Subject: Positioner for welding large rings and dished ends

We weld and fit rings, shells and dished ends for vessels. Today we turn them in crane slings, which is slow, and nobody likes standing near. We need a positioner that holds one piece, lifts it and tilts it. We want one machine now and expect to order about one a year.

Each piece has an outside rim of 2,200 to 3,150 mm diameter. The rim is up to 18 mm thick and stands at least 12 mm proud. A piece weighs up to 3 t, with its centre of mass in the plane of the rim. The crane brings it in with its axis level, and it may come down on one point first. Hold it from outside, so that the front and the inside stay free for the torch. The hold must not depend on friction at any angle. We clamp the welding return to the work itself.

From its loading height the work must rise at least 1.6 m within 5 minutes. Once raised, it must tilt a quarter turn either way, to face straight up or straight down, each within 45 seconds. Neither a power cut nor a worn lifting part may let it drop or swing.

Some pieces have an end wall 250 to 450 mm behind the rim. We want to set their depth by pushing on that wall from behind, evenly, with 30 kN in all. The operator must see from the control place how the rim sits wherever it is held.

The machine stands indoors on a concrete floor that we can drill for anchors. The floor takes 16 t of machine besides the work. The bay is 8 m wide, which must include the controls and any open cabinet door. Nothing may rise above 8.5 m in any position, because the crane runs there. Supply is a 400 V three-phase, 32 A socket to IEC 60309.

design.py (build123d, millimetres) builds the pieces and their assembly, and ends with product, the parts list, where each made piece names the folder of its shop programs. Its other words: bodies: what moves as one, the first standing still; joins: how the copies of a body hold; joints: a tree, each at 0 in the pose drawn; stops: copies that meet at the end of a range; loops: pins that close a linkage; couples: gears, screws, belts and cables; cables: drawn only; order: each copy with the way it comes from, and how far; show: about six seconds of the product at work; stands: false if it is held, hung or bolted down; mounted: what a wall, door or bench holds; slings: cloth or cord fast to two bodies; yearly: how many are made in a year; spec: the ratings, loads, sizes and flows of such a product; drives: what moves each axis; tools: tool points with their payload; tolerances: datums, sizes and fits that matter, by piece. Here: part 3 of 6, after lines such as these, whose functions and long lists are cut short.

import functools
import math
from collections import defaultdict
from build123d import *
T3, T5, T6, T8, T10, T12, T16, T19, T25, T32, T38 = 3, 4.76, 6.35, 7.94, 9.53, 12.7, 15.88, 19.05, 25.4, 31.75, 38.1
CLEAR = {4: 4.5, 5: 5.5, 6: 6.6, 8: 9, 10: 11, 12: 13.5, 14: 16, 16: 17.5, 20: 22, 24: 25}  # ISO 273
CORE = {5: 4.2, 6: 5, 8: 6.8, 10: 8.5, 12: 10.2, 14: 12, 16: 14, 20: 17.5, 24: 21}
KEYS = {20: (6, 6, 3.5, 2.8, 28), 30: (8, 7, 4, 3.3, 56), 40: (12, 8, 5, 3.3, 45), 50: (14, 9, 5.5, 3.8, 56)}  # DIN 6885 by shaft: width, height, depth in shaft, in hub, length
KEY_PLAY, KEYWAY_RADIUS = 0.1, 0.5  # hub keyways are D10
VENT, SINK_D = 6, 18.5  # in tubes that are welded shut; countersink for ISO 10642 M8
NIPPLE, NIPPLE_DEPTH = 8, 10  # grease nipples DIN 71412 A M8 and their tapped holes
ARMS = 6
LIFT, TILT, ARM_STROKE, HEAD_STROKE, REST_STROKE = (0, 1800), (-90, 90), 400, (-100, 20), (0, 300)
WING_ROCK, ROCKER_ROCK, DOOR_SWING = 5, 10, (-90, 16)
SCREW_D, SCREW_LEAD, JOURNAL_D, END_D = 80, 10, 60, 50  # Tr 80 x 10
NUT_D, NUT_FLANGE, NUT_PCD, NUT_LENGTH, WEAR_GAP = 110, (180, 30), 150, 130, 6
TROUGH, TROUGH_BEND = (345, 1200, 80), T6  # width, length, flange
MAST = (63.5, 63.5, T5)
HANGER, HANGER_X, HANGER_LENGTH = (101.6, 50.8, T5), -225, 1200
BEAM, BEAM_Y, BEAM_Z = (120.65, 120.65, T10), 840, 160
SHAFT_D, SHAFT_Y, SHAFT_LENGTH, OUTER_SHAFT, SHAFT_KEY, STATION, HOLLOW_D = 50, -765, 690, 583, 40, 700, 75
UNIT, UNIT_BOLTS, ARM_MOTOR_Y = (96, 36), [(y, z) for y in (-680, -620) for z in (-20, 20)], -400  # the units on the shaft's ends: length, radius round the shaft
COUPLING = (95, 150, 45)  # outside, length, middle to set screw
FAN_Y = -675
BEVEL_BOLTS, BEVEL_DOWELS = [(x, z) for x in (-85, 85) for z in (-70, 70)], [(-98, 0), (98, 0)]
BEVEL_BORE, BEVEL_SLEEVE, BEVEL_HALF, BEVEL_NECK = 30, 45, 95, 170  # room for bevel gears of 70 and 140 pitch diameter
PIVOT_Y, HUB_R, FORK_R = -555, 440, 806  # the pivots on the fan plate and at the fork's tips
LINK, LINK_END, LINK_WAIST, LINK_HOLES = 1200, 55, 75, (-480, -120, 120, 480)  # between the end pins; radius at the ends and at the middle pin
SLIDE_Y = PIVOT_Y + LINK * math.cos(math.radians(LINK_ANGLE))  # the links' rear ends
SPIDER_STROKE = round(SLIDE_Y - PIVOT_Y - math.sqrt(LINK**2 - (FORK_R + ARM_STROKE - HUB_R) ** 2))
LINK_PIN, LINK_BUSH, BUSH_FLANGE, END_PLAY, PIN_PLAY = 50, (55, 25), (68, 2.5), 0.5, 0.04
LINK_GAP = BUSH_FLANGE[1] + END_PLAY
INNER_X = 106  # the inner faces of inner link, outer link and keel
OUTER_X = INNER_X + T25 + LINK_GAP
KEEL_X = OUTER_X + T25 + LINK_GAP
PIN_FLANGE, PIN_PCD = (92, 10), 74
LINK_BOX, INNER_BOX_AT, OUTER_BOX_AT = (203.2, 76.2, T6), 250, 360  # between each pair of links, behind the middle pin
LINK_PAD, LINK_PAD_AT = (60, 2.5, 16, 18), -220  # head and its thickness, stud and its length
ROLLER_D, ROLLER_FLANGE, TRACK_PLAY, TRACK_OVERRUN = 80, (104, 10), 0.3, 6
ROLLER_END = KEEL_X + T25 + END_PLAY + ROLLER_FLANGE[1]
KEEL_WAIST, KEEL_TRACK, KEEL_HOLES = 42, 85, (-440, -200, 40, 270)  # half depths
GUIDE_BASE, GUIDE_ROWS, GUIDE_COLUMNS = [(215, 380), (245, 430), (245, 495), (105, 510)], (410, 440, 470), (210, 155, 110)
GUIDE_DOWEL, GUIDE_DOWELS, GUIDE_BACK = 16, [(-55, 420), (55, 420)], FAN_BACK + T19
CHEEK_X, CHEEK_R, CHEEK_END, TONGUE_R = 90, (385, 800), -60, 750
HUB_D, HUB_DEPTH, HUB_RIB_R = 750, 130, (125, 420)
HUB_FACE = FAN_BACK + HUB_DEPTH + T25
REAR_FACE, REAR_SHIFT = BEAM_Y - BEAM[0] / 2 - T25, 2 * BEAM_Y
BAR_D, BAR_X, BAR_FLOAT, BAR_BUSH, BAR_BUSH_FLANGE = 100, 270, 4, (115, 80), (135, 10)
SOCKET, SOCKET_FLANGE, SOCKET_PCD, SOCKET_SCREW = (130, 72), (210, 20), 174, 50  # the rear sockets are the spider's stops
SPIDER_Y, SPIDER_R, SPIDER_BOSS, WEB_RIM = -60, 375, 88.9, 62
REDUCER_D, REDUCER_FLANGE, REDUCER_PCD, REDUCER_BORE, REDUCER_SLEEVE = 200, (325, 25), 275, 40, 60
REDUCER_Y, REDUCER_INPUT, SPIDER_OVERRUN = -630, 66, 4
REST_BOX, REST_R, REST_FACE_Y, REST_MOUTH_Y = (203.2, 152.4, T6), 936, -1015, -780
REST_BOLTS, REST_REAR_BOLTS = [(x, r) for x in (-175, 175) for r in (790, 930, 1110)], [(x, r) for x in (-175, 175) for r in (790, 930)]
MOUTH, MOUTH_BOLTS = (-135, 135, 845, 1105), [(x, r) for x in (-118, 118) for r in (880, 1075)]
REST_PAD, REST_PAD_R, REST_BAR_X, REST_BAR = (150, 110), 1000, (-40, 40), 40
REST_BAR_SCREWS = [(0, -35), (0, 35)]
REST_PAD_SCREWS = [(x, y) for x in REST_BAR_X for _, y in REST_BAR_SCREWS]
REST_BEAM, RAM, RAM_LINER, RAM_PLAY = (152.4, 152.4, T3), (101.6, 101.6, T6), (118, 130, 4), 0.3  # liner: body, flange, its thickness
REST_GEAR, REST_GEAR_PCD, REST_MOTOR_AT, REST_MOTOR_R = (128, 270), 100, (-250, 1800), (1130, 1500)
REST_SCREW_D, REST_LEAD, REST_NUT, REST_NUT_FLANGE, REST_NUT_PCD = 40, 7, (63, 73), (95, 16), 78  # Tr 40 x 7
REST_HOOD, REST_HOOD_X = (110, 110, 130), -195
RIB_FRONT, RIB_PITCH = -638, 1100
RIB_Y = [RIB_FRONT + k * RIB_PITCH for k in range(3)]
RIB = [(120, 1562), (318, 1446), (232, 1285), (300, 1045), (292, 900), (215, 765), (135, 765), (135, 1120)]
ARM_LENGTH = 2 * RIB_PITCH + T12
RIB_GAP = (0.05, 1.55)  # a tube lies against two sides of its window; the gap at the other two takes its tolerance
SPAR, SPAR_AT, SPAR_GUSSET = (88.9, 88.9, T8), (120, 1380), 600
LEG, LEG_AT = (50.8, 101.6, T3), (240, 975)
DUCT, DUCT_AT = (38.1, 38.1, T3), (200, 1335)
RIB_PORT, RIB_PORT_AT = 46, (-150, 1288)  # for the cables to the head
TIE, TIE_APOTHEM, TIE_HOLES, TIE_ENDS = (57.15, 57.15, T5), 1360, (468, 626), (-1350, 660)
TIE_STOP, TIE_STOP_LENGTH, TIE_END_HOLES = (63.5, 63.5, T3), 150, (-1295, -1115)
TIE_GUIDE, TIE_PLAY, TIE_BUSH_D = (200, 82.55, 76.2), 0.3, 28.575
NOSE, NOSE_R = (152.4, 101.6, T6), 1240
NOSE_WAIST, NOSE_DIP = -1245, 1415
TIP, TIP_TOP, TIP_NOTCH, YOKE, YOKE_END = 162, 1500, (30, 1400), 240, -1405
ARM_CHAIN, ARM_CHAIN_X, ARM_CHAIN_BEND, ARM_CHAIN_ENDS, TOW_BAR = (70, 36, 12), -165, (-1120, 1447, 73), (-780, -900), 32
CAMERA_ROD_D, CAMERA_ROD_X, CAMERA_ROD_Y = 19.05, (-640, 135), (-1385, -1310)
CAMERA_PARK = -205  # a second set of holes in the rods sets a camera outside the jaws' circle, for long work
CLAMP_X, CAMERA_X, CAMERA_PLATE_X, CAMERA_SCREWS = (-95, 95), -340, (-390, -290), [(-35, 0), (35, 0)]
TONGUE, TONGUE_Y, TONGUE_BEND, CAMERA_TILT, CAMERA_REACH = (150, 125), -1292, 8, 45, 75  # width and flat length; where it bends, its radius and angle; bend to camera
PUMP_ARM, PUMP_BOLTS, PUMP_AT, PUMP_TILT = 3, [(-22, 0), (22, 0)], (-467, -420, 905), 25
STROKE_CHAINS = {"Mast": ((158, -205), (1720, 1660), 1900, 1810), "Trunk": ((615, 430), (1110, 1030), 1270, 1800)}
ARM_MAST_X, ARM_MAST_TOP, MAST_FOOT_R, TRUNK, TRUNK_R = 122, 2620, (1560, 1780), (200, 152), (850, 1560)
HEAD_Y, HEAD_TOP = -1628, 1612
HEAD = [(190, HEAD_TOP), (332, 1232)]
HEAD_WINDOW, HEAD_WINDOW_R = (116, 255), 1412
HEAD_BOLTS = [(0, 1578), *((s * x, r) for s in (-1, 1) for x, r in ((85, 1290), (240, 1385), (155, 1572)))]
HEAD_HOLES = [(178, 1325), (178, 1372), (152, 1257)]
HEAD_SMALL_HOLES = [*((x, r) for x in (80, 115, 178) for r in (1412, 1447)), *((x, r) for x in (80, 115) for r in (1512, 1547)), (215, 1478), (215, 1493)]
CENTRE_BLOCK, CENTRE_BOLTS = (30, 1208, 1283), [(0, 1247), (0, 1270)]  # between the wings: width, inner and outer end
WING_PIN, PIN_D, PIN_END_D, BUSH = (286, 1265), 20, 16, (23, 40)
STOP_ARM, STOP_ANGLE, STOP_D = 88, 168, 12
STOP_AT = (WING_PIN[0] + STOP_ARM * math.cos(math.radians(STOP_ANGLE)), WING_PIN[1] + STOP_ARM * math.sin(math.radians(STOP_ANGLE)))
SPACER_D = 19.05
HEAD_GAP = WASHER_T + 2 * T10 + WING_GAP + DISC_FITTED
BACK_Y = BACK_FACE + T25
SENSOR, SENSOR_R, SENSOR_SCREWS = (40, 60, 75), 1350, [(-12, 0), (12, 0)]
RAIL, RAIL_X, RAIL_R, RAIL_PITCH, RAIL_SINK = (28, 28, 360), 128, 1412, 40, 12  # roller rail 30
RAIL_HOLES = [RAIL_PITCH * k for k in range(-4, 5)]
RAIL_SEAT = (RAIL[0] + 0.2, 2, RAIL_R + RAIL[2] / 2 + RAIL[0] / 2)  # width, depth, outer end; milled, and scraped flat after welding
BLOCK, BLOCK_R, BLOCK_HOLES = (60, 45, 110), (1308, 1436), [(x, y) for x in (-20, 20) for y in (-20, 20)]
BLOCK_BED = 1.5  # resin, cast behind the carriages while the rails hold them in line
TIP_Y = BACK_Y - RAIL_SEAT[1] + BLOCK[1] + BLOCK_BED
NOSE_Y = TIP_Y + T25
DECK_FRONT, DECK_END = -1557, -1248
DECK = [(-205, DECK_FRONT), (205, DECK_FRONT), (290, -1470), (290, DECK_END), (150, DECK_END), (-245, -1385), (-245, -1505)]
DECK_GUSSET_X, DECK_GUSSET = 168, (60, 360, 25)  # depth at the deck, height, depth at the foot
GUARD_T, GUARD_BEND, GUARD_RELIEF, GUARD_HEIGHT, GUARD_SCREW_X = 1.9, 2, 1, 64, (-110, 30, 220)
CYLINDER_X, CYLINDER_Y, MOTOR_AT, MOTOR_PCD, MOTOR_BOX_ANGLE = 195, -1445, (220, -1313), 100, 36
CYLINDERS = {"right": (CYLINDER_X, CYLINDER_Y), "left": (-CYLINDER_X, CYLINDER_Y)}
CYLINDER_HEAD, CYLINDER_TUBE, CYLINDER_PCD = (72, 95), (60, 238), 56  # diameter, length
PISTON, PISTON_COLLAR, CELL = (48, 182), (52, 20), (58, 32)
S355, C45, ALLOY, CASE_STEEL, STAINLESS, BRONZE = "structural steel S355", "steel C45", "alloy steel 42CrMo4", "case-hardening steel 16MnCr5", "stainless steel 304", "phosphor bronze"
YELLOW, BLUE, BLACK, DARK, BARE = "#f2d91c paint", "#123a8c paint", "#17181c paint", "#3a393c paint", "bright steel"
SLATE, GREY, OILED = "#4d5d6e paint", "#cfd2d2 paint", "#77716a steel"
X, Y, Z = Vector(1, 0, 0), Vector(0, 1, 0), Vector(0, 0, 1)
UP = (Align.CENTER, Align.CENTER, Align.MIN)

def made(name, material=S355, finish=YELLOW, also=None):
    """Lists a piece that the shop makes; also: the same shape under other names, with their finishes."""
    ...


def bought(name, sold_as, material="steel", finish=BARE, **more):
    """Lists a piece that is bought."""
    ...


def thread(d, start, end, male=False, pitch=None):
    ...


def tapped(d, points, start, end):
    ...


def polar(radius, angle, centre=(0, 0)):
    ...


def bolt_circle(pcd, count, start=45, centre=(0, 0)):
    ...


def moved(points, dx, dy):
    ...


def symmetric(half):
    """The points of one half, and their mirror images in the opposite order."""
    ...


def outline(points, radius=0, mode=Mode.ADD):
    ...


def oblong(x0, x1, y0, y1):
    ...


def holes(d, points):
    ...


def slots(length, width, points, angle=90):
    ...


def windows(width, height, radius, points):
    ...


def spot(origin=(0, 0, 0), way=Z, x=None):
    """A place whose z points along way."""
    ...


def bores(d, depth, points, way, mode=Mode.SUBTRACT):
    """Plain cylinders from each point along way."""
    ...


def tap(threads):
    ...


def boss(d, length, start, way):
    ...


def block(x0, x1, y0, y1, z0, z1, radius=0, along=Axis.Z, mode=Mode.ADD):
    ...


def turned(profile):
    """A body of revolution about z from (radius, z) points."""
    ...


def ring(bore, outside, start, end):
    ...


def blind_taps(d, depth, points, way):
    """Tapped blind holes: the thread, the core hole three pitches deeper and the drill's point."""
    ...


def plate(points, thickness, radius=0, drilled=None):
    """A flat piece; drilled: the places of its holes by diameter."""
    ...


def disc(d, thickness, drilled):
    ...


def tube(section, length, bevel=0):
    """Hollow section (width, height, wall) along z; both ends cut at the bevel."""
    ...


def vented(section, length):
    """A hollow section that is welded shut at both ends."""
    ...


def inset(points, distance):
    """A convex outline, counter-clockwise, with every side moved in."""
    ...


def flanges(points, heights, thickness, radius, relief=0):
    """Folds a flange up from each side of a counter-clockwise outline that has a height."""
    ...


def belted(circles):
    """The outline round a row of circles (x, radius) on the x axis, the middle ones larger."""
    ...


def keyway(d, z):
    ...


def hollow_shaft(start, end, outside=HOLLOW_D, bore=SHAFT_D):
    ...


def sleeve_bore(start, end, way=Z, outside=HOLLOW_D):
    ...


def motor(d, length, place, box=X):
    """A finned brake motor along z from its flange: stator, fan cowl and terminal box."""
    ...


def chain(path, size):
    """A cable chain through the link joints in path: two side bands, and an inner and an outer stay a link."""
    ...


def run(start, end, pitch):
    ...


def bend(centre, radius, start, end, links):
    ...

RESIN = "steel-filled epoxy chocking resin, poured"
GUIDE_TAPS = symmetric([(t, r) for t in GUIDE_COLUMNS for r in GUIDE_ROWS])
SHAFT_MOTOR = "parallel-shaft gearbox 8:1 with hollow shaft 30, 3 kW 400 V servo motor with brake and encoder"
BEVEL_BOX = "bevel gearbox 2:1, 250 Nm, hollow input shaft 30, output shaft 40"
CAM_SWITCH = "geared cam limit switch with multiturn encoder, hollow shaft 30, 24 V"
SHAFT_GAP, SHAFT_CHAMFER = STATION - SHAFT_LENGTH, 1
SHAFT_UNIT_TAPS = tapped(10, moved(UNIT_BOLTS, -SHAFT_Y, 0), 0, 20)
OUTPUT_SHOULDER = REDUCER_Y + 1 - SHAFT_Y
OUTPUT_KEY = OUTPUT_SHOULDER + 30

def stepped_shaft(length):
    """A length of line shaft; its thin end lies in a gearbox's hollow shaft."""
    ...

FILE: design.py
@made("Inner shaft", C45, BARE)
def make_inner_shaft():
    return stepped_shaft(SHAFT_LENGTH)


@made("Coupling", C45, "blackened steel")
def make_coupling():
    (outside, length, screw), (width, _, _, depth, _) = COUPLING, KEYS[SHAFT_D]
    radius, half, bore, side = outside / 2, length / 2, SHAFT_D / 2 + 0.01, (width + KEY_PLAY) / 2
    with BuildPart() as piece:
        add(turned([(bore + 1, -half), (radius - 8, -half), (radius, 18 - half), (radius, half - 18), (radius - 8, half), (bore + 1, half), (bore, half - 1), (bore, 1 - half)]))
        with BuildSketch() as way:
            outline(oblong(0, SHAFT_D / 2 + depth, -side, side), KEYWAY_RADIUS)
        extrude(way.sketch, amount=half, both=True, mode=Mode.SUBTRACT)
        bores(10, radius - bore, [(radius, 0, z) for z in (-screw, screw)], -X)
    return piece.part


def shaft_unit(reach, radius):
    """The flat case of a unit that is pushed onto the line shaft."""
    with BuildPart() as case:
        with BuildSketch():
            belted([(0, UNIT[1]), (reach, radius)])
        extrude(amount=UNIT[0])
        sleeve_bore(0, UNIT[0], Z, BEVEL_SLEEVE)
        tap(SHAFT_UNIT_TAPS)
    return case.part


@bought("Arm gearbox", SHAFT_MOTOR, "aluminium", YELLOW, grams=12000, threads=SHAFT_UNIT_TAPS)
def make_arm_gearbox():
    return shaft_unit(ARM_MOTOR_Y - SHAFT_Y, 74)


@bought("Arm gearmotor", SHAFT_MOTOR, "aluminium", BLACK, grams=17000)
def make_arm_gearmotor():
    with BuildPart() as case:
        block(-68, 68, -68, 68, 0, 130, 12)
        block(-64, 64, -64, 64, 130, 330, 40)
        add(turned([(0, 330), (62, 330), (62, 385), (50, 400), (0, 400)]))
        block(-40, 40, -100, -60, 220, 330, 10, Axis.Y)
    return case.part


@bought("Cam switch", CAM_SWITCH, "aluminium", YELLOW, grams=3500, threads=SHAFT_UNIT_TAPS)
def make_cam_switch():
    return shaft_unit(UNIT_BOLTS[-1][0] - SHAFT_Y, 50)


@bought("Arm output sleeve", SHAFT_MOTOR)
@bought("Cam switch sleeve", CAM_SWITCH)
def make_shaft_sleeve():
    return hollow_shaft(0, UNIT[0], BEVEL_SLEEVE, BEVEL_BORE)


@bought("Bevel gearbox", BEVEL_BOX, "cast iron", DARK, grams=16000)
def make_bevel_gearbox():
    face, half = FAN_Y - SHAFT_Y, BEVEL_HALF
    with BuildPart() as case:
        add(Rot(0, 90, 0) * turned([(0, -half), (46, -half), (58, 18 - half), (58, half - 18), (46, half), (0, half)]))
        boss(BEVEL_NECK - 2, face, (0, 0, 0), Y)
        block(-110, 110, face - 14, face, -BEVEL_NECK / 2, BEVEL_NECK / 2, 12, Axis.Y)
        sleeve_bore(-half, half, X, BEVEL_SLEEVE)
        bores(55.2, face, [(0, 0, 0)], Y)
        for d, where in ((CLEAR[10], BEVEL_BOLTS), (12, BEVEL_DOWELS)):
            bores(d, 14, [(x, face, z) for x, z in where], -Y)
    return case.part


@bought("Bevel input sleeve", BEVEL_BOX)
def make_bevel_input_sleeve():
    return hollow_shaft(-BEVEL_HALF, BEVEL_HALF, BEVEL_SLEEVE, BEVEL_BORE)


@bought("Bevel output shaft", BEVEL_BOX)
def make_bevel_output_shaft():
    start = BEVEL_SLEEVE / 2 + 0.2
    with BuildPart() as shaft:
        boss(55, OUTPUT_SHOULDER - start, (0, 0, start), Z)
        boss(REDUCER_BORE, 60, (0, 0, OUTPUT_SHOULDER), Z)
        keyway(REDUCER_BORE, OUTPUT_KEY)
    return shaft.part


# ---------------------------------------------------------------- hub, screw and spider: z along the star's axis
SPIDER_SET = "screw drive 320 kN: planetary gearbox 10:1 with thrust bearings, lead screw Tr 80 x 10 and bronze flange nut"
BARS = [(-BAR_X, 0), (BAR_X, 0)]
SOCKET_BOLTS = [p for at in BARS for p in bolt_circle(SOCKET_PCD, 4, 45, at)]
REDUCER_BOLTS = bolt_circle(REDUCER_PCD, ARMS, 90)
REDUCER_NOSE = SPIDER_Y - NUT_FLANGE[1] - SPIDER_STROKE - SPIDER_OVERRUN  # it stops the nut with the arms open
SCREW_START, SCREW_END, SCREW_COLLAR = REDUCER_Y + REDUCER_INPUT, SPIDER_Y + NUT_LENGTH + 10, (150, HUB_FACE, HUB_FACE + 70)

SPIDER_SCREWS, WEB_SCREWS = [polar(BAR_X, angle) for angle in (60, 120, 240, 300)], [(480, 330), (620, 330), (200, 190)]  # they hold the plates on the mill
WEB_SEAT = round(SPIDER_BOSS + 0.4, 1)
SPIDER_BACK, NUT_PORT_Y = SLIDE_Y + WEB_RIM, SPIDER_Y - NUT_FLANGE[1] / 2


@made("Hub rib")
def make_hub_rib():
    inner, outer = HUB_RIB_R
    return plate([(0, inner), (HUB_DEPTH, inner), (HUB_DEPTH, HUB_D / 2 - 10), (30, outer), (0, outer)], T19)


@made("Hub plate")
def make_hub_plate():
    return disc(HUB_D, T25, {REDUCER_D + 4: [(0, 0)], 16: SOCKET_BOLTS, 20: REDUCER_BOLTS})


@made("Rear plate")
def make_rear_plate():
    return plate(oblong(-HUB_D / 2, HUB_D / 2, -BEAM_Z - 30, BEAM_Z + 30), T25, 20, {REDUCER_D: [(0, 0)], 16: SOCKET_BOLTS})


@bought("Spider reducer", SPIDER_SET, "ductile iron", SLATE, grams=58000)
def make_spider_reducer():
    collar, start, end = SCREW_COLLAR
    with BuildPart() as case:
        add(turned([(0, REDUCER_Y), (REDUCER_D / 2 - 2, REDUCER_Y), (REDUCER_D / 2, REDUCER_Y + 2), (REDUCER_D / 2, end + 45), (56, end + 70), (56, REDUCER_NOSE), (0, REDUCER_NOSE)]))
        boss(*REDUCER_FLANGE, (0, 0, HUB_FACE), Z)
        bores(CLEAR[20], REDUCER_FLANGE[1], [(*p, HUB_FACE) for p in REDUCER_BOLTS], Z)
        sleeve_bore(REDUCER_Y, SCREW_START, Z, REDUCER_SLEEVE)
        bores(SCREW_D + 0.2, REDUCER_NOSE - SCREW_START, [(0, 0, SCREW_START)], Z)
        bores(collar + 0.2, end - start + 0.2, [(0, 0, start - 0.1)], Z)
    return case.part


@bought("Reducer sleeve", SPIDER_SET)
def make_reducer_sleeve():
    return hollow_shaft(REDUCER_Y, SCREW_START + 1, REDUCER_SLEEVE, REDUCER_BORE)


@bought("Spider screw", SPIDER_SET, threads=[thread(SCREW_D, (0, 0, SCREW_END), (0, 0, REDUCER_NOSE), True, SCREW_LEAD)])
def make_spider_screw():
    (collar, start, end), r = SCREW_COLLAR, SCREW_D / 2
    return turned([(0, SCREW_START + 0.2), (r, SCREW_START + 0.2), (r, start), (collar / 2, start), (collar / 2, end), (r, end), (r, SCREW_END - 3), (r - 3, SCREW_END), (0, SCREW_END)])


@bought("Spider nut", SPIDER_SET, "bronze", "bronze", threads=[thread(SCREW_D, (0, 0, -NUT_FLANGE[1]), (0, 0, NUT_LENGTH), False, SCREW_LEAD)])
def make_spider_nut():  # the jaws' force presses the spider on its flange
    flange, thick = NUT_FLANGE
    with BuildPart() as piece:
        add(ring(SCREW_D, NUT_D, 0, NUT_LENGTH))
        add(ring(SCREW_D, flange, -thick, 0))
        bores(CLEAR[16], thick, bolt_circle(NUT_PCD, ARMS, 0), -Z)
        bores(CORE[NIPPLE], flange, [(0, 0, -thick / 2)], -Y)  # for the grease hose
    return piece.part


def spider_plate(thickness, drilled):
    return plate(bolt_circle(2 * SPIDER_R, ARMS, 0), thickness, 40, {BAR_BUSH[0]: BARS, 8: SPIDER_SCREWS, **drilled})


@made("Spider front")
def make_spider_front():
    return spider_plate(T32, {NUT_D + 2: [(0, 0)], 16: bolt_circle(NUT_PCD, ARMS, 0)})


@made("Spider back")
def make_spider_back():
    return spider_plate(T19, {REDUCER_D: [(0, 0)]})


@made("Spider web")
def make_spider_web():
    front, rim = SPIDER_Y + T32, HUB_R + WEB_RIM
    edge = [(front, 65), (front + 200, 65), (SPIDER_BACK, 130), (SPIDER_BACK, rim), (SLIDE_Y - 45, rim), (SLIDE_Y - 130, HUB_R - 20), (front, 260)]
    return plate(edge, T19, 0, {WEB_SEAT: [(SLIDE_Y, HUB_R)], 8: WEB_SCREWS})


@made("Spider boss")
def make_spider_boss():
    bore, outside, half = LINK_PIN / 2, SPIDER_BOSS / 2, OUTER_X - END_PLAY
    return turned([(bore + 1, -half), (outside, -half), (outside, half), (bore + 1, half), (bore, half - 1), (bore, 1 - half)])


@bought("Guide bar", "hard-chromed bar 100 f7, steel C45, cut to length and chamfered", C45, "chrome")
def make_guide_bar():
    r, end = BAR_D / 2, REAR_FACE - BAR_FLOAT
    return turned([(0, HUB_FACE), (r - 2, HUB_FACE), (r, HUB_FACE + 2), (r, end - 2), (r - 2, end), (0, end)])


@made("Bar socket")
def make_bar_socket():
    (outside, length), (flange, thick), bore = SOCKET, SOCKET_FLANGE, BAR_D / 2 + 0.01
    with BuildPart() as socket:
        add(turned([(bore, 0), (flange / 2, 0), (flange / 2, thick), (outside / 2, thick), (outside / 2, length), (bore + 1, length), (bore, length - 1)]))
        bores(CLEAR[16], thick, bolt_circle(SOCKET_PCD, 4), Z)
        bores(10, outside / 2, [(0, 0, SOCKET_SCREW)], Y)
    return socket.part


def flanged_bush(bore, body, flange):
    """It is pressed in along -z until its flange seats."""
    return turned([(bore / 2, -body[1]), (body[0] / 2 - 0.5, -body[1]), (body[0] / 2, 1 - body[1]), (body[0] / 2, 0), (flange[0] / 2, 0), (flange[0] / 2, flange[1]), (bore / 2, flange[1])])


@bought("Bar bush", "flanged bronze bush with graphite plugs 100 x 115 x 90", "bronze", "bronze")
def make_bar_bush():
    return flanged_bush(BAR_D + 0.2, BAR_BUSH, BAR_BUSH_FLANGE)


# ---------------------------------------------------------------- scissors
PIN_SCREWS = bolt_circle(PIN_PCD, 3, 0)


@made("Guide base")
def make_guide_base():  # it carries one scissor's lugs
    return plate(symmetric(GUIDE_BASE), T19, 0, {12: GUIDE_TAPS, GUIDE_DOWEL: GUIDE_DOWELS})


@made("Pivot lug")
def make_pivot_lug():
    with BuildPart() as lug:
        with BuildSketch():
            Circle(LINK_END)
            outline(oblong(GUIDE_BACK - PIVOT_Y, 0, -LINK_END, LINK_END))
            holes(LINK_PIN, [(0, 0)])
            holes(8, PIN_SCREWS)
        extrude(amount=T25)
    return lug.part


@made("Link")
def make_link():
    with BuildPart() as link:
        with BuildSketch():
            belted([(-LINK / 2, LINK_END), (0, LINK_WAIST), (LINK / 2, LINK_END)])
            holes(LINK_BUSH[0], [(x, 0) for x in (-LINK / 2, 0, LINK / 2)])
            holes(LINK_PAD[2], [(LINK_PAD_AT, 0)])
            holes(8, [(x, 0) for x in LINK_HOLES])
        extrude(amount=T25)
    return link.part


@made("Inner link box")
def make_inner_link_box():
    return vented(LINK_BOX, 2 * INNER_X)


@made("Outer link box")
def make_outer_link_box():
    return vented(LINK_BOX, 2 * OUTER_X)


@bought("Link bush", "steel-backed composite flanged bush 50 x 55 x 27.5, dry running")
def make_link_bush():
    return flanged_bush(LINK_PIN + PIN_PLAY, LINK_BUSH, BUSH_FLANGE)


@bought("Link pad", "slide pad 60 x 2.5 with stud M16", "PA6", "black plastic", threads=[thread(LINK_PAD[2], (0, 0, 0), (0, 0, -LINK_PAD[3]), True)])
def make_link_pad():  # it steadies the inner links on the blue cheeks
    head, thick, stud, length = LINK_PAD
    return turned([(0, -length), (stud / 2 - 1, -length), (stud / 2, 1 - length), (stud / 2, 0), (head / 2, 0), (head / 2, thick - 1), (head / 2 - 3, thick), (0, thick)])


PIN_LENGTH = 2 * T25 + LINK_GAP - 1


@made("Pivot pin", ALLOY, "blackened steel")
def make_pivot_pin():
    r, (flange, thick) = (LINK_PIN - PIN_PLAY) / 2, PIN_FLANGE
    with BuildPart() as pin:
        add(turned([(0, -PIN_LENGTH), (r - 1, -PIN_LENGTH), (r, 1 - PIN_LENGTH), (r, 0), (flange / 2, 0), (flange / 2, thick - 1), (flange / 2 - 1, thick), (0, thick)]))
        bores(CLEAR[8], thick, PIN_SCREWS, Z)
    return pin.part


PIN_THREAD, TRACK_PIN_X = 30, ROLLER_END + LINK_GAP


def through_pin(half):
    with BuildPart() as pin:
        Cylinder((LINK_PIN - PIN_PLAY) / 2, 2 * half)
        chamfer(pin.edges().filter_by(GeomType.CIRCLE), SHAFT_CHAMFER)
        for way in (Z, -Z):
            blind_taps(12, PIN_THREAD, [half * way], -way)
    return pin.part


@made("Cross pin", ALLOY, BARE)
def make_cross_pin():
    return through_pin(KEEL_X)


@made("Track pin", ALLOY, BARE)
def make_track_pin():
    return through_pin(TRACK_PIN_X)


ROLLER_LENGTH = ROLLER_END - OUTER_X


@made("Track roller", ALLOY, BARE)
def make_track_roller():  # its flange guides the keel sideways
    bore, tread, (flange, thick) = LINK_BUSH[0] / 2, ROLLER_D / 2, ROLLER_FLANGE
    return turned([(bore, -ROLLER_LENGTH), (tread - 1, -ROLLER_LENGTH), (tread, 1 - ROLLER_LENGTH), (tread, -thick), (flange / 2, -thick), (flange / 2, 0), (bore + 0.5, 0), (bore, -0.5)])


@bought("Roller bush", "steel-backed composite flanged bush 50 x 55 x 62.5, dry running")
def make_roller_bush():
    return flanged_bush(LINK_PIN + PIN_PLAY, (LINK_BUSH[0], 60), BUSH_FLANGE)


# ---------------------------------------------------------------- work rests; blue cheeks steady the links of the arms that carry them
REST_SET = "screw drive 12 kN: helical worm gearbox 28:1, 0.37 kW 400 V brake motor with built-in inverter, encoder and safe torque off, lead screw Tr 40 x 7 and flange nut"
REST_BACK, RAM_END = RIB_Y[2] + T12 + T19, RIB_FRONT + RAM_LINER[2] + REST_STROKE[1] - T12
REST_AT = (0, REST_R)
REST_GEAR_BOLTS = bolt_circle(REST_GEAR_PCD, 4, 45, REST_AT)
REST_GEAR_TAPS = [thread(10, (x, REST_BACK, r), (x, REST_BACK + 20, r)) for x, r in REST_GEAR_BOLTS]
REST_SCREW_Y, REST_COLLAR = (RAM_END - REST_STROKE[1] - REST_NUT[1], REST_BACK + 200), (70, 160)
HOOD_TOP = REST_MOTOR_R[1] + REST_HOOD[2]
NUT_SCREWS = bolt_circle(REST_NUT_PCD, 4)


@made("Rest tongue", finish=BLUE)
def make_rest_tongue():
    return plate(oblong(-CHEEK_X - T12, CHEEK_X + T12, GUIDE_BASE[-1][1], TONGUE_R), T19)


@made("Rest cheek", finish=BLUE)
def make_rest_cheek():
    edge = [(GUIDE_BACK, CHEEK_R[0]), (CHEEK_END, CHEEK_R[0]), (CHEEK_END, CHEEK_R[1] - 150), (CHEEK_END - 150, CHEEK_R[1]), (GUIDE_BACK, CHEEK_R[1])]
    return plate(edge, T12, 0, {14: [(-560, 700), (-520, 700), (-440, 650), (-360, 690), (-330, 600)]})


@made("Cheek web", finish=BLUE)
def make_cheek_web():
    return plate(oblong(-CHEEK_X, CHEEK_X, GUIDE_BACK, CHEEK_END - 60), T12)


def ram_plate(edge, thickness, drilled, room=0):
    half = RAM_LINER[0] / 2 + room
    with BuildPart() as piece:
        add(plate(edge, thickness, 10, drilled))
        block(-half, half, REST_R - half, REST_R + half, 0, thickness, 12, mode=Mode.SUBTRACT)
    return piece.part


@made("Rest base", finish=BLACK)
def make_rest_base():
    return ram_plate(oblong(-200, 200, 755, 1140), T12, {CLEAR[12]: REST_BOLTS})


@made("Rest flange", finish=BLACK)
def make_rest_flange():
    return ram_plate(oblong(*MOUTH), T12, {12: MOUTH_BOLTS}, 3)


@made("Rest mouth", finish=BLACK)
def make_rest_mouth():  # it is lined up on the ram before its bolts are drawn tight
    return ram_plate(oblong(*MOUTH), T12, {CLEAR[12]: MOUTH_BOLTS})


@bought("Ram liner", "flanged slide liner for square tube 101.6", "PA6", "black plastic")
def make_ram_liner():
    (body, flange, thick), inside = RAM_LINER, RAM[0] / 2 + RAM_PLAY
    with BuildPart() as liner:
        block(-body / 2, body / 2, -body / 2, body / 2, -30, 0, 12)
        block(-flange / 2, flange / 2, -flange / 2, flange / 2, 0, thick, 12)
        block(-inside, inside, -inside, inside, -30, thick, 2 * RAM[2], mode=Mode.SUBTRACT)
    return liner.part


@made("Rest box", finish=BLACK)
def make_rest_box():
    return tube(REST_BOX, RIB_FRONT - T12 - REST_MOUTH_Y)


@made("Rest ram", finish=BLACK)
def make_rest_ram():
    return tube(RAM, RAM_END - REST_FACE_Y)


@made("Ram end", finish=BLACK)
def make_ram_end():
    half = RAM[0] / 2 - 2
    return plate(oblong(-half, half, -half, half), T12, 12, {REST_NUT[0] + 1: [(0, 0)], 8: NUT_SCREWS})


@made("Ram stop", finish=BLACK)
def make_ram_stop():  # it meets the rear liner at the end of the stroke
    half = RAM_LINER[1] / 2
    return plate(oblong(-half, half, -half, half), T10, 12, {REST_NUT[0] + 1: [(0, 0)], CLEAR[8]: NUT_SCREWS})


@made("Rest beam", finish=BLACK)
def make_rest_beam():  # it covers ram and screw
    return tube(REST_BEAM, ARM_LENGTH)


@made("Rest back", finish=BLACK)
def make_rest_back():
    return plate(oblong(-200, 200, 765, REST_R + 90), T19, 10, {CLEAR[12]: REST_REAR_BOLTS, CLEAR[10]: REST_GEAR_BOLTS, REST_SCREW_D + 6: [REST_AT]})


@made("Beam strap", finish=BLACK)
def make_beam_strap():  # across the fork
    return plate(oblong(-165, 165, REST_R + REST_BEAM[1] / 2, RIB[-1][1] - 45), T10)


@bought("Rest gearmotor", REST_SET, "aluminium", SLATE, grams=24000, threads=REST_GEAR_TAPS)
def make_rest_gearmotor():
    (x, y), (foot, end), (collar, length) = REST_MOTOR_AT, REST_MOTOR_R, REST_COLLAR
    with BuildPart() as case:
        boss(*REST_GEAR, (0, REST_BACK, REST_R), Y)
        block(x - 80, 40, y - 78, y + 78, REST_R + 40, foot, 30, Axis.Y)
        add(motor(150, end - foot, Pos(x, y, foot), Y))
        bores(REST_SCREW_D + 0.2, REST_SCREW_Y[1] - REST_BACK, [(0, REST_BACK, REST_R)], Y)
        bores(collar + 0.2, length + 0.2, [(0, REST_SCREW_Y[1] + 0.1, REST_R)], -Y)
        tap(REST_GEAR_TAPS)
    return case.part


@bought("Rest motor box", REST_SET, "aluminium", YELLOW, grams=1800)
def make_rest_motor_box():  # inverter and terminals, with a lug for a chain's end
    (width, depth, _), y, ((_, face), _, _, plane) = REST_HOOD, REST_MOTOR_AT[1], STROKE_CHAINS["Mast"]
    with BuildPart() as hood:
        block(REST_HOOD_X - width / 2, REST_HOOD_X + width / 2, y - depth / 2, y + depth / 2, REST_MOTOR_R[1], HOOD_TOP, 5)
        block(face - T5, face, plane - 40, y + depth / 2, HOOD_TOP, HOOD_TOP + 62)
        bores(CLEAR[6], T5, [(face, *p) for p in stroke_screws("Mast", 1)], -X)
    return hood.part


@bought("Rest screw", REST_SET, threads=[thread(REST_SCREW_D, (0, 0, REST_SCREW_Y[0]), (0, 0, RAM_END + 100), True, REST_LEAD)])
def make_rest_screw():
    (tip, end), (collar, length), r = REST_SCREW_Y, REST_COLLAR, REST_SCREW_D / 2
    return turned([(0, tip), (r - 2, tip), (r, tip + 2), (r, end - length), (collar / 2, end - length), (collar / 2, end), (0, end)])


@bought("Rest nut", REST_SET, "bronze", "bronze", threads=[thread(REST_SCREW_D, (0, 0, -REST_NUT[1]), (0, 0, 0), False, REST_LEAD)])
def make_rest_nut():
    flange, thick = REST_NUT_FLANGE
    with BuildPart() as rest_nut:
        add(ring(REST_SCREW_D, REST_NUT[0], -REST_NUT[1], 0))
        add(ring(REST_SCREW_D, flange, -thick, 0))
        bores(CLEAR[8], thick, NUT_SCREWS, -Z)
    return rest_nut.part


@made("Rest face", finish=BLACK)
def make_rest_face():
    return plate(symmetric([(125, 1090), (275, 825)]), T12, 15, {8: moved(REST_PAD_SCREWS, 0, REST_PAD_R), 12: symmetric([(215, 855), (110, 855), (150, 960)])})


@made("Rest pad", finish=BLACK)
def make_rest_pad():
    width, height = REST_PAD
    return plate(oblong(-width / 2, width / 2, -height / 2, height / 2), T19, 10, {CLEAR[8]: REST_PAD_SCREWS})


@made("Rest bar", finish=BLACK)
def make_rest_bar():
    return plate(oblong(-REST_BAR / 2, REST_BAR / 2, -REST_PAD[1] / 2, REST_PAD[1] / 2), T19, 6, {CLEAR[8]: REST_BAR_SCREWS})


# ================================================================ arm
ARM_TUBES = {"Spar": (SPAR, SPAR_AT), "Leg": (LEG, LEG_AT), "Duct": (DUCT, DUCT_AT)}
TIE_BOLTS = [polar(math.hypot(u, TIE_APOTHEM), math.degrees(math.atan2(TIE_APOTHEM, -u)) - 180 / ARMS) for u in TIE_HOLES]
ROD_SCREWS = [(x, y) for x in CLAMP_X for y in CAMERA_ROD_Y]
PLATE_SCREWS = [(x, y) for x in CAMERA_PLATE_X for y in CAMERA_ROD_Y]
BLOCK_SCREWS = [p for x in (-RAIL_X, RAIL_X) for r in BLOCK_R for p in moved(BLOCK_HOLES, x, r)]


def rib_plate(edge, drilled):
    with BuildPart() as piece:
        with BuildSketch():
            outline(symmetric(edge), 15)
            room, shift = sum(RIB_GAP), (RIB_GAP[1] - RIB_GAP[0]) / 2
            for (width, height, wall), (x, r) in ARM_TUBES.values():
                windows(width + room, height + room, 2 * wall, symmetric([(x + shift, r + shift)]))
            holes(CLEAR[16], symmetric(TIE_BOLTS))
            holes(14, symmetric([(205, 1451), (75, 1170), (215, 1075), (170, 1215)]))
            for d, where in drilled.items():
                holes(d, where)
        extrude(amount=T12)
    return piece.part


@made("Rib")
def make_rib():
    return rib_plate(RIB, {12: REST_BOLTS, RIB_PORT: [RIB_PORT_AT]})


@made("Middle rib")
def make_middle_rib():  # its fork ends on the keels
    return rib_plate([*RIB[:4], *((x, FORK_R + KEEL_TRACK) for x in (RIB[4][0], RIB[-1][0])), RIB[-1]], {})


@made("Spar gusset")
def make_spar_gusset():  # it carries the nose's web on behind the rib
    return plate([(0, NOSE_R), (SPAR_GUSSET, SPAR_AT[1] - 25), (SPAR_GUSSET, SPAR_AT[1] + 25), (0, TIP_TOP - 15)], T12)


@made("Spar")
def make_spar():
    return tube(SPAR, ARM_LENGTH)


@made("Leg")
def make_leg():
    return tube(LEG, ARM_LENGTH)


@made("Duct")
def make_duct():
    return tube(DUCT, ARM_LENGTH)


@bought("Duct bush", "edge bush for square tube 38 x 38 x 3", "PA6", "black plastic")
def make_duct_bush():
    outside, inside = DUCT[0] / 2, DUCT[0] / 2 - DUCT[2]
    with BuildPart() as bush:
        block(-outside, outside, -outside, outside, 0, 2, 2 * DUCT[2])
        block(-inside, inside, -inside, inside, -12, 0, DUCT[2])
        block(1 - inside, inside - 1, 1 - inside, inside - 1, -12, 2, 2, mode=Mode.SUBTRACT)
    return bush.part


TRACK_Y = (SLIDE_Y - SPIDER_STROKE - TRACK_OVERRUN, SLIDE_Y + TRACK_OVERRUN)
KEEL_SCREWS = [(y, 0) for y in (*KEEL_HOLES, round(TRACK_Y[1]) + 65)]


@made("Keel")
def make_keel():  # the fork's pivot in front
    start, end = TRACK_Y
    half = [(RIB_FRONT + T12, LINK_END), (PIVOT_Y + 80, LINK_END), (PIVOT_Y + 200, KEEL_WAIST), (start - 220, KEEL_WAIST), (start - 60, KEEL_TRACK), (end + 50, KEEL_TRACK), (end + 90, KEEL_WAIST)]
    with BuildPart() as keel:
        with BuildSketch():
            outline([*half, *((y, -r) for y, r in half[::-1])])
            holes(LINK_PIN, [(PIVOT_Y, 0)])
            holes(8, moved(PIN_SCREWS, PIVOT_Y, 0) + KEEL_SCREWS)
            slots(end - start + ROLLER_D + TRACK_PLAY, ROLLER_D + TRACK_PLAY, [((start + end) / 2, 0)], 0)
        extrude(amount=T25)
    return keel.part


@bought("Rib grommet", "push-in cable grommet for a hole of 46", "rubber NBR", "black rubber")
def make_rib_grommet():
    return flanged_bush(RIB_PORT - 5, (RIB_PORT, T12 + 2), (RIB_PORT + 8, 3))


@made("Nose plate")
def make_nose_plate():
    return plate(symmetric([(232, RIB_FRONT), (235, -990), (145, NOSE_WAIST), (120, NOSE_Y)]), T12, 0, {8: ROD_SCREWS})


@made("Nose tube")
def make_nose_tube():
    return vented(NOSE, RIB_FRONT - NOSE_Y)


@made("Yoke")
def make_yoke():  # its ears carry the feet of the head's cylinders
    return plate(oblong(-YOKE, YOKE, TIP_Y, YOKE_END), T25, 25, {CLEAR[16]: CYLINDERS.values()})


@made("Nose web")
def make_nose_web():
    floor = NOSE_R + T12
    return plate([(RIB_FRONT, floor), (NOSE_Y, floor), (NOSE_Y, TIP_TOP - 20), (NOSE_Y + 90, NOSE_DIP), (NOSE_WAIST + 120, NOSE_DIP), (RIB_FRONT, TIP_TOP)], T10)


@made("Tip plate")
def make_tip_plate():
    edge = symmetric([TIP_NOTCH, (TIP_NOTCH[0], TIP_TOP), (TIP, TIP_TOP), (TIP, NOSE_R)])
    return plate(edge, T25, 6, {CLEAR[8]: BLOCK_SCREWS, 5: moved(SENSOR_SCREWS, 0, SENSOR_R)})


@bought("Carriage bed", RESIN, "epoxy resin", "dark grey plastic")
def make_carriage_bed():
    edge = oblong(-BLOCK[0] / 2, BLOCK[0] / 2, BLOCK_R[0] - BLOCK[2] / 2, BLOCK_R[1] + BLOCK[2] / 2)
    return plate(edge, BLOCK_BED, 0, {CLEAR[8]: [p for r in BLOCK_R for p in moved(BLOCK_HOLES, 0, r)]})


# ---------------------------------------------------------------- ties between the arms
@made("Tie bar", finish=DARK)
def make_tie_bar():
    with BuildPart() as tie:
        add(tube(TIE, TIE_ENDS[1] - TIE_ENDS[0]))
        for d, where in ((CLEAR[16], TIE_HOLES), (CLEAR[10], TIE_END_HOLES)):
            bores(d, TIE[0], [(-TIE[0] / 2, 0, u - TIE_ENDS[0]) for u in where], X)
    return tie.part


TIE_MIDDLE = sum(TIE_HOLES) / 2
TIE_PAIR = [(u - TIE_MIDDLE, 0) for u in TIE_HOLES]


@made("Tie spacer")
def make_tie_spacer():
    return plate(oblong(-TIE_GUIDE[0] / 2, TIE_GUIDE[0] / 2, -TIE[1] / 2, TIE[1] / 2), T19, 5, {CLEAR[16]: TIE_PAIR})


@made("Tie guide", "cast iron", YELLOW)
def make_tie_guide():
    length, width, height = TIE_GUIDE
    with BuildPart() as guide:
        Box(length, width, height, align=UP)
        block(-length, length, -TIE[1] / 2 - TIE_PLAY, TIE[1] / 2 + TIE_PLAY, T19 - TIE_PLAY, height, mode=Mode.SUBTRACT)
        bores(16, T19, TIE_PAIR, Z)
    return guide.part


@made("Tie stop", finish="zinc steel")
def make_tie_stop():
    with BuildPart() as stop:
        add(tube(TIE_STOP, TIE_STOP_LENGTH))
        bores(CLEAR[10], TIE_STOP[0], [(-TIE_STOP[0] / 2, 0, TIE_END_HOLES[0] - TIE_ENDS[0])], X)
    return stop.part


TIE_INSIDE = TIE[0] / 2 - TIE[2] - 0.2


@made("Tie sleeve", finish="zinc steel")
def make_tie_sleeve():  # keeps the stop's bolt from crushing the bar
    return ring(CLEAR[10], SPACER_D, -TIE_INSIDE, TIE_INSIDE)


@made("Tie bush", finish="zinc steel")
def make_tie_bush():  # likewise for the bolts to the arm
    return ring(CLEAR[16], TIE_BUSH_D, -TIE_INSIDE, TIE_INSIDE)


# ---------------------------------------------------------------- cable chain, camera and fittings
CHAIN_CENTRE, CHAIN_RADIUS = ARM_CHAIN_BEND[:2], ARM_CHAIN_BEND[2]
ARM_CHAIN_SCREWS, TOW_SCREWS = ([(end - dy, CHAIN_CENTRE[1] + side * CHAIN_RADIUS) for dy in (15, 45)] for end, side in zip(ARM_CHAIN_ENDS, (1, -1)))
ARM_CHAIN_TAPS = [t for side, where in ((1, ARM_CHAIN_SCREWS), (-1, TOW_SCREWS)) for t in tapped(6, where, side * ARM_CHAIN[0] / 2, side * (ARM_CHAIN[0] / 2 - ARM_CHAIN[2]))]
TOW_X, ARM_CHAIN_JOINT = ARM_CHAIN_X - ARM_CHAIN[0], ARM_CHAIN_ENDS[1] - 60
DOME_CAMERA = "dome camera 24 V with video output, IP66"
CAMERA_TAPS = tapped(6, CAMERA_SCREWS, 0, 12)
CAMERA_BALL, CAMERA_EYE = (0, 0, 52), (0, 0, 78)


@bought("Arm chain", "cable chain 46 x 24, least bend radius 55, with fixed end link", "PA6-GF30", "black plastic", threads=ARM_CHAIN_TAPS[:2])
def make_arm_chain():  # from the arm to the head's tow bar; its runs stand 126 to 246 apart over the stroke; one piece that rides with the arm
    y, outer, inner = CHAIN_CENTRE[0], CHAIN_CENTRE[1] + CHAIN_RADIUS, CHAIN_CENTRE[1] - CHAIN_RADIUS
    with BuildPart() as piece:
        add(chain([*run((ARM_CHAIN_ENDS[0], outer), (y, outer), 42), *bend(CHAIN_CENTRE, CHAIN_RADIUS, 90, 270, 7), *run((y, inner), (ARM_CHAIN_JOINT - 1, inner), 42)], ARM_CHAIN))
        tap(ARM_CHAIN_TAPS[:2])
    return piece.part


@bought("Arm chain end", "cable chain 46 x 24, moving end link", "PA6-GF30", "black plastic", threads=ARM_CHAIN_TAPS[2:])
def make_arm_chain_end():
    with BuildPart() as piece:
        add(chain([(y, TOW_SCREWS[0][1]) for y in (ARM_CHAIN_JOINT, ARM_CHAIN_ENDS[1])], ARM_CHAIN))
        tap(ARM_CHAIN_TAPS[2:])
    return piece.part


@made("Chain bracket")
def make_chain_bracket():
    level, end = CHAIN_CENTRE[1] + CHAIN_RADIUS, CHAIN_CENTRE[0] + 80
    return plate([(RIB_FRONT, 1440), (RIB_FRONT, level + 5), (ARM_CHAIN_ENDS[0], level + 15), (end, level + 15), (end, level - 40)], T6, 0, {CLEAR[6]: ARM_CHAIN_SCREWS})


@made("Tow bar")
def make_tow_bar():  # from the head to its chain's moving end
    r = TOW_SCREWS[0][1]
    return plate(oblong(BACK_Y, ARM_CHAIN_ENDS[1], r - TOW_BAR / 2, r + TOW_BAR / 2), T10, 0, {CLEAR[6]: TOW_SCREWS})


def stroke_screws(name, end):
    _, ends, _, y = STROKE_CHAINS[name]
    return [(y + s * (ARM_CHAIN[0] - ARM_CHAIN[2]) / 2, ends[end] + 20) for s in (-1, 1)]


def stroke_taps(name, end):
    faces, _, _, plane = STROKE_CHAINS[name]
    return [thread(6, (faces[end], r, y - plane), (faces[end] + (16 if end else -16), r, y - plane)) for y, r in stroke_screws(name, end)]


def stroke_legs(name):
    (fixed, moving), half = STROKE_CHAINS[name][0], ARM_CHAIN[1] / 2
    return fixed - half, moving + half


def stroke_chain(name, end):
    """The fixed end link, or the moving run as one piece that rides with the arm"""
    (_, ends, top, _), (fixed, moving) = STROKE_CHAINS[name], stroke_legs(name)
    joint = ends[0] + 84
    arch = bend(((fixed + moving) / 2, top), (fixed - moving) / 2 - 0.5, 0, 180, 8)
    path = [*run((fixed - 0.5, joint + 1), (fixed - 0.5, top), 45), *arch, *run((moving, top), (moving, ends[1]), 45)] if end else [(fixed, ends[0]), (fixed, joint)]
    with BuildPart() as piece:
        add(chain(path, ARM_CHAIN))
        tap(stroke_taps(name, end))
    return piece.part


@bought("Mast chain", "cable chain 46 x 24, bend radius 150, moving run", "PA6-GF30", "black plastic", threads=stroke_taps("Mast", 1))
def make_mast_chain():
    return stroke_chain("Mast", 1)


@bought("Mast chain end", "cable chain 46 x 24, bend radius 150, fixed end link", "PA6-GF30", "black plastic", threads=stroke_taps("Mast", 0))
def make_mast_chain_end():
    return stroke_chain("Mast", 0)


@bought("Trunk chain", "cable chain 46 x 24, bend radius 55, moving run", "PA6-GF30", "black plastic", threads=stroke_taps("Trunk", 1))
def make_trunk_chain():
    return stroke_chain("Trunk", 1)


@bought("Trunk chain end", "cable chain 46 x 24, bend radius 55, fixed end link", "PA6-GF30", "black plastic", threads=stroke_taps("Trunk", 0))
def make_trunk_chain_end():
    return stroke_chain("Trunk", 0)


ROD_TAPS_X = [x + shift for shift in (0, CAMERA_PARK) for x in CAMERA_PLATE_X]


@made("Camera rod", ALLOY, "chrome")
def make_camera_rod():
    with BuildPart() as rod:
        boss(CAMERA_ROD_D, CAMERA_ROD_X[1] - CAMERA_ROD_X[0], (CAMERA_ROD_X[0], 0, 0), X)
        for d, where in ((CLEAR[8], CLAMP_X), (6, ROD_TAPS_X)):
            bores(d, CAMERA_ROD_D, [(x, 0, -CAMERA_ROD_D / 2) for x in where], Z)
    return rod.part


@made("Rod plate")
def make_rod_plate():
    with BuildPart() as rod_plate:
        with BuildSketch():
            outline(oblong(CLAMP_X[0] - 40, CLAMP_X[1] + 40, YOKE_END + 2, NOSE_WAIST + 55), 20)
            slots(190, 66, [(0, NOSE_WAIST)], 0)
            holes(CLEAR[8], ROD_SCREWS)
        extrude(amount=T10)
    return rod_plate.part


TONGUE_TURN = Pos(0, 0, T6 + TONGUE_BEND) * Rot(CAMERA_TILT, 0, 0) * Pos(0, 0, -T6 - TONGUE_BEND)
TONGUE_SCREWS = moved(PLATE_SCREWS, -CAMERA_X, -TONGUE_Y)

def tongue_end(start):
    """The round end of the camera's tongue, from its bend."""
    half = TONGUE[0] / 2
    outline(oblong(-half, half, start, start + CAMERA_REACH))
    with Locations((0, start + CAMERA_REACH)):
        Circle(half)
    holes(16, [(0, start + CAMERA_REACH)])
    holes(CLEAR[6], moved(CAMERA_SCREWS, 0, start + CAMERA_REACH))


@made("Camera plate")
def make_camera_plate():  # a tongue, bent so that the camera looks forward at the jaws
    half, length = TONGUE[0] / 2, TONGUE[1]
    with BuildPart() as tongue:
        add(plate(oblong(-half, half, -length, 0), T6, 0, {CLEAR[6]: TONGUE_SCREWS}))
        revolve(tongue.faces().sort_by(Axis.Y)[-1], Axis((0, 0, T6 + TONGUE_BEND), X), CAMERA_TILT)
        with BuildSketch(Plane(TONGUE_TURN)) as end:
            tongue_end(0)
        extrude(end.sketch, amount=T6)
    return tongue.part


@bought("Camera", DOME_CAMERA, "aluminium", "#eeeeea paint", grams=700, threads=CAMERA_TAPS)
def make_camera():
    with BuildPart() as camera:
        add(turned([(0, 0), (66, 0), (66, 30), (63, 30), (63, 32), (65, 32), (60, 58), (54, 64), (0, 64)]))
        with Locations(CAMERA_BALL):
            Sphere(50)
        with Locations(CAMERA_EYE):
            Sphere(40, mode=Mode.SUBTRACT)
        tap(CAMERA_TAPS)
    return camera.part


@bought("Camera dome", DOME_CAMERA, "PC", "#202226 plastic", grams=120)
def make_camera_dome():
    with BuildPart() as dome:
        with Locations(CAMERA_EYE):
            Sphere(40)
    return dome.part


PUMP_AXIS, PUMP_MOTOR = 62, (122, 185)
PUMP_TAPS = tapped(8, PUMP_BOLTS, 0, 14)
PUMP_SEAT = Pos(PUMP_AT) * Rot(PUMP_TILT, 0, 0) * spot(way=-Y)
MAST_Y = STROKE_CHAINS["Mast"][3] - ARM_CHAIN[0] / 2 - 5 - HANGER[1] / 2
TRUNK_X, TRUNK_Y = STROKE_CHAINS["Trunk"][0][0] + T5, STROKE_CHAINS["Trunk"][3] - TRUNK[1] / 2
TRUNK_POST_X, OUTRIGGER_Y = TRUNK_X - TRUNK[0] / 2, BEAM_Y + BEAM[0] / 2
TRUNK_SCREWS = [(0, r, y - TRUNK_Y) for y, r in stroke_screws("Trunk", 0)]
TRUNK_FLAT, TRUNK_FLANGES = oblong(T5 + TROUGH_BEND, TRUNK[0], *TRUNK_R), (0, 0, 0, TRUNK[1])


@bought("Pump gearmotor", "gearmotor 24 V 60 W with flanged grease pump and cartridge", "aluminium", "#66707c paint", grams=5200, threads=PUMP_TAPS)
def make_pump_gearmotor():  # it greases the spider's nut
    with BuildPart() as pump:
        block(-50, 50, -45, 30, 0, 2 * PUMP_AXIS - 10, 14)
        boss(58, 14, (0, -8, 2 * PUMP_AXIS - 10), Z)
        add(motor(*PUMP_MOTOR, spot((0, 30, PUMP_AXIS), Y), Y))
        tap(PUMP_TAPS)
    return pump.part


@made("Pump bracket")
def make_pump_bracket():
    reach = -LEG_AT[0] - LEG[0] / 2 - PUMP_AT[0]
    return plate([(-40, -40), (reach, -40), (reach, 95), (reach - 40, 95), (70, 22), (-40, 22)], T10, 0, {CLEAR[8]: PUMP_BOLTS, 14: [(95, -10)]})


@made("Mast outrigger")
def make_mast_outrigger():
    return vented(MAST, MAST_Y - HANGER[1] / 2 - OUTRIGGER_Y)


@made("Cable mast")
def make_cable_mast():  # on the frame: the top arm's cables climb behind it
    return tube(HANGER, ARM_MAST_TOP + BEAM_Z + MAST[1])


@made("Mast foot")
def make_mast_foot():  # it holds the chain's fixed end
    back = MAST_Y + HANGER[1] / 2
    return plate(oblong(back, back + 90, *MAST_FOOT_R), T5, 0, {CLEAR[6]: stroke_screws("Mast", 0)})


@made("Mast shield")
def make_mast_shield():  # in front of the cables' clamps
    return plate(oblong(0, 60, *MAST_FOOT_R), T5)


@made("Trunk outrigger")
def make_trunk_outrigger():
    return vented(MAST, TRUNK_Y - MAST[1] - OUTRIGGER_Y)


@made("Trunk post")
def make_trunk_post():
    return tube(MAST, TRUNK_R[0] + 80 - BEAM_Z + MAST[1])


@made("Trunk")
def make_trunk():  # on the frame: it shields the bottom arm's chain and holds its fixed end
    with BuildPart() as trunk:
        add(plate(TRUNK_FLAT, T5))
        flanges(TRUNK_FLAT, TRUNK_FLANGES, T5, TROUGH_BEND)
        bores(CLEAR[6], T5, TRUNK_SCREWS, X)
    return trunk.part


@made("Trunk arm")
def make_trunk_arm():  # from the rear rib to the chain's moving end
    ((_, x), _, _, y), rib_face = STROKE_CHAINS["Trunk"], RIB_Y[2] + T12
    return plate([(150, rib_face), (280, rib_face), (x - 50, y - 45), (x - T5, y - 45), (x - T5, y + 45), (x - 130, y + 45)], T10)


@made("Trunk lug")
def make_trunk_lug():
    _, (_, r), _, y = STROKE_CHAINS["Trunk"]
    return plate(oblong(y - 45, y + 45, r, r + 70), T5, 0, {CLEAR[6]: stroke_screws("Trunk", 1)})


# ================================================================ head
HEAD_SET = "electric cylinder 25 kN, stroke 124, with lead screw Tr 28 x 5, thrust bearings, free shaft 20 and a load cell 24 V in its foot"
HEAD_GEARMOTOR = "helical gearbox 32:1 with 0.37 kW 400 V brake motor and encoder"
RAIL_SET = "roller profile rail 30, 360 long, with two carriages of 82 kN static rating"
WING_PINS = symmetric([WING_PIN])
RAIL_SCREWS = [(x, RAIL_R + z) for x in (-RAIL_X, RAIL_X) for z in RAIL_HOLES]
CYLINDER_SCREWS, MOTOR_SCREWS = bolt_circle(CYLINDER_PCD, 4), bolt_circle(MOTOR_PCD, 4)
GUARD_SCREWS = [*((x, DECK_FRONT, -1) for x in GUARD_SCREW_X[:2]), (GUARD_SCREW_X[2], DECK_END, 1)]


@made("Head plate")
def make_head_plate():
    with BuildPart() as head:
        with BuildSketch():
            outline(symmetric(HEAD), 28)
            windows(*HEAD_WINDOW, 18, [(0, HEAD_WINDOW_R)])
            for side in (-1, 1):
                slots(STOP_D + 1 + 2 * STOP_ARM * math.sin(math.radians(WING_ROCK)) - 0.7, STOP_D + 1, [(side * STOP_AT[0], STOP_AT[1])], side * (STOP_ANGLE - 90))
            holes(CLEAR[10], HEAD_BOLTS + CENTRE_BOLTS)
            holes(8, symmetric(HEAD_HOLES))
            holes(5, symmetric(HEAD_SMALL_HOLES))
            holes(PIN_END_D, WING_PINS)
        extrude(amount=T12)
    return head.part


@made("Back plate")
def make_back_plate():  # its rear face, with the rails' seats, is on top
    width, depth, end = RAIL_SEAT
    with BuildPart() as back:
        with BuildSketch():
            outline(symmetric(HEAD), 28)
            windows(*HEAD_WINDOW, 18, [(0, HEAD_WINDOW_R)])
            for d, where in ((10, HEAD_BOLTS), (PIN_END_D, WING_PINS), (8, RAIL_SCREWS)):
                holes(d, where)
        extrude(amount=T25)
        with BuildSketch(Plane.XY.offset(T25)):
            slots_from = HEAD[1][1] - width
            with Locations(*((x, (slots_from + end) / 2) for x in (-RAIL_X, RAIL_X))):
                SlotOverall(end - slots_from, width, rotation=90)
        extrude(amount=-depth, mode=Mode.SUBTRACT)
    return back.part


@made("Head spacer", finish="zinc steel")
def make_head_spacer():  # faced to suit the wings' plate
    return ring(CLEAR[10], SPACER_D, 0, HEAD_GAP)


@made("Centre block")
def make_centre_block():
    width, inner, outer = CENTRE_BLOCK
    return plate(oblong(-width / 2, width / 2, inner, outer), T19, 0, {10: CENTRE_BOLTS})


DECK_SCREWS = [p for at in CYLINDERS.values() for p in moved(CYLINDER_SCREWS, *at)]


@made("Deck")
def make_deck():
    drilled = {30: CYLINDERS.values(), 45: [MOTOR_AT], CLEAR[10]: moved(MOTOR_SCREWS, *MOTOR_AT)}  # the motor shifts 1.5 each way to tension the belt
    with BuildPart() as deck:
        add(plate(DECK, T16, 0, drilled))
        with Locations(*((*p, T16) for p in DECK_SCREWS)):
            CounterSinkHole(CLEAR[8] / 2, SINK_D / 2, T16, 90)
        for x, y, side in GUARD_SCREWS:
            blind_taps(6, 12, [(x, y, T16 / 2)], -side * Y)
    return deck.part


@made("Deck gusset")
def make_deck_gusset():
    depth, height, foot = DECK_GUSSET
    return plate([(0, 0), (depth, 0), (depth, -15), (foot, -height), (0, -height)], T12)


GUARD_INSIDE = [(x, -min(max(y, DECK_FRONT), DECK_END)) for x, y in inset(DECK, -0.3)][::-1]
GUARD_FLAT = inset(GUARD_INSIDE, GUARD_BEND)


@made("Belt guard", "steel DC01")
def make_belt_guard():  # open toward +z
    with BuildPart() as guard:
        add(plate(GUARD_FLAT, GUARD_T))
        flanges(GUARD_FLAT, [GUARD_HEIGHT] * len(GUARD_FLAT), GUARD_T, GUARD_BEND, GUARD_RELIEF)
        for x, y, side in GUARD_SCREWS:
            bores(CLEAR[6], 3, [(x, -y, GUARD_HEIGHT - T16 / 2)], -side * Y)
    return guard.part


RAIL_WAIST = [(14, 28), (14, 20), (10, 16), (10, 11), (14, 7), (14, 0)]


@bought("Rail", RAIL_SET, "bearing steel", "ground steel")
def make_rail():
    _, height, length = RAIL
    with BuildPart() as rail:
        with BuildSketch(Plane.XZ):
            outline(symmetric(RAIL_WAIST))
        extrude(amount=length / 2, both=True)
        with Locations(*((0, y, height) for y in RAIL_HOLES)):
            CounterBoreHole(CLEAR[8] / 2, 7, RAIL_SINK)
    return rail.part


BLOCK_TAPS = tapped(8, BLOCK_HOLES, BLOCK[1], BLOCK[1] - 10)


@bought("Rail carriage", RAIL_SET, "bearing steel", "ground steel", threads=BLOCK_TAPS)
def make_rail_carriage():
    width, height, length = BLOCK
    with BuildPart() as carriage:
        with BuildSketch(Plane.XZ):
            outline(oblong(-width / 2, width / 2, 6, height))
            outline(symmetric([(x + 0.05, z + 0.05 * (z == RAIL[1])) for x, z in RAIL_WAIST]), mode=Mode.SUBTRACT)
        extrude(amount=length / 2, both=True)
        tap(BLOCK_TAPS)
    return carriage.part


@bought("Head sensor", "laser distance sensor 40 x 60, range 10 to 200, 24 V, two switching outputs, M12 plug", "PBT", "black plastic", grams=190)
def make_head_sensor():  # it stands on the arm and measures to the window's inner end: 15 to 135 over the stroke
    width, height, depth = SENSOR
    with BuildPart() as switch:
        block(-width / 2, width / 2, -height / 2, height / 2, 0, depth, 4)
        boss(14, 22, (0, height / 2, 30), Y)
        with Locations(*((*p, depth) for p in SENSOR_SCREWS)):
            CounterBoreHole(CLEAR[5] / 2, 5, depth - 10)
    return switch.part


# ---------------------------------------------------------------- head drive: z from the deck's underside
CYLINDER_TAPS = tapped(8, CYLINDER_SCREWS, 0, -23)
CELL_Z = NOSE_R - HEAD_TOP
PISTON_TOP = CELL_Z + CELL[1] + PISTON[1]
CELL_THREAD = thread(16, (0, 0, CELL_Z), (0, 0, CELL_Z + 28))
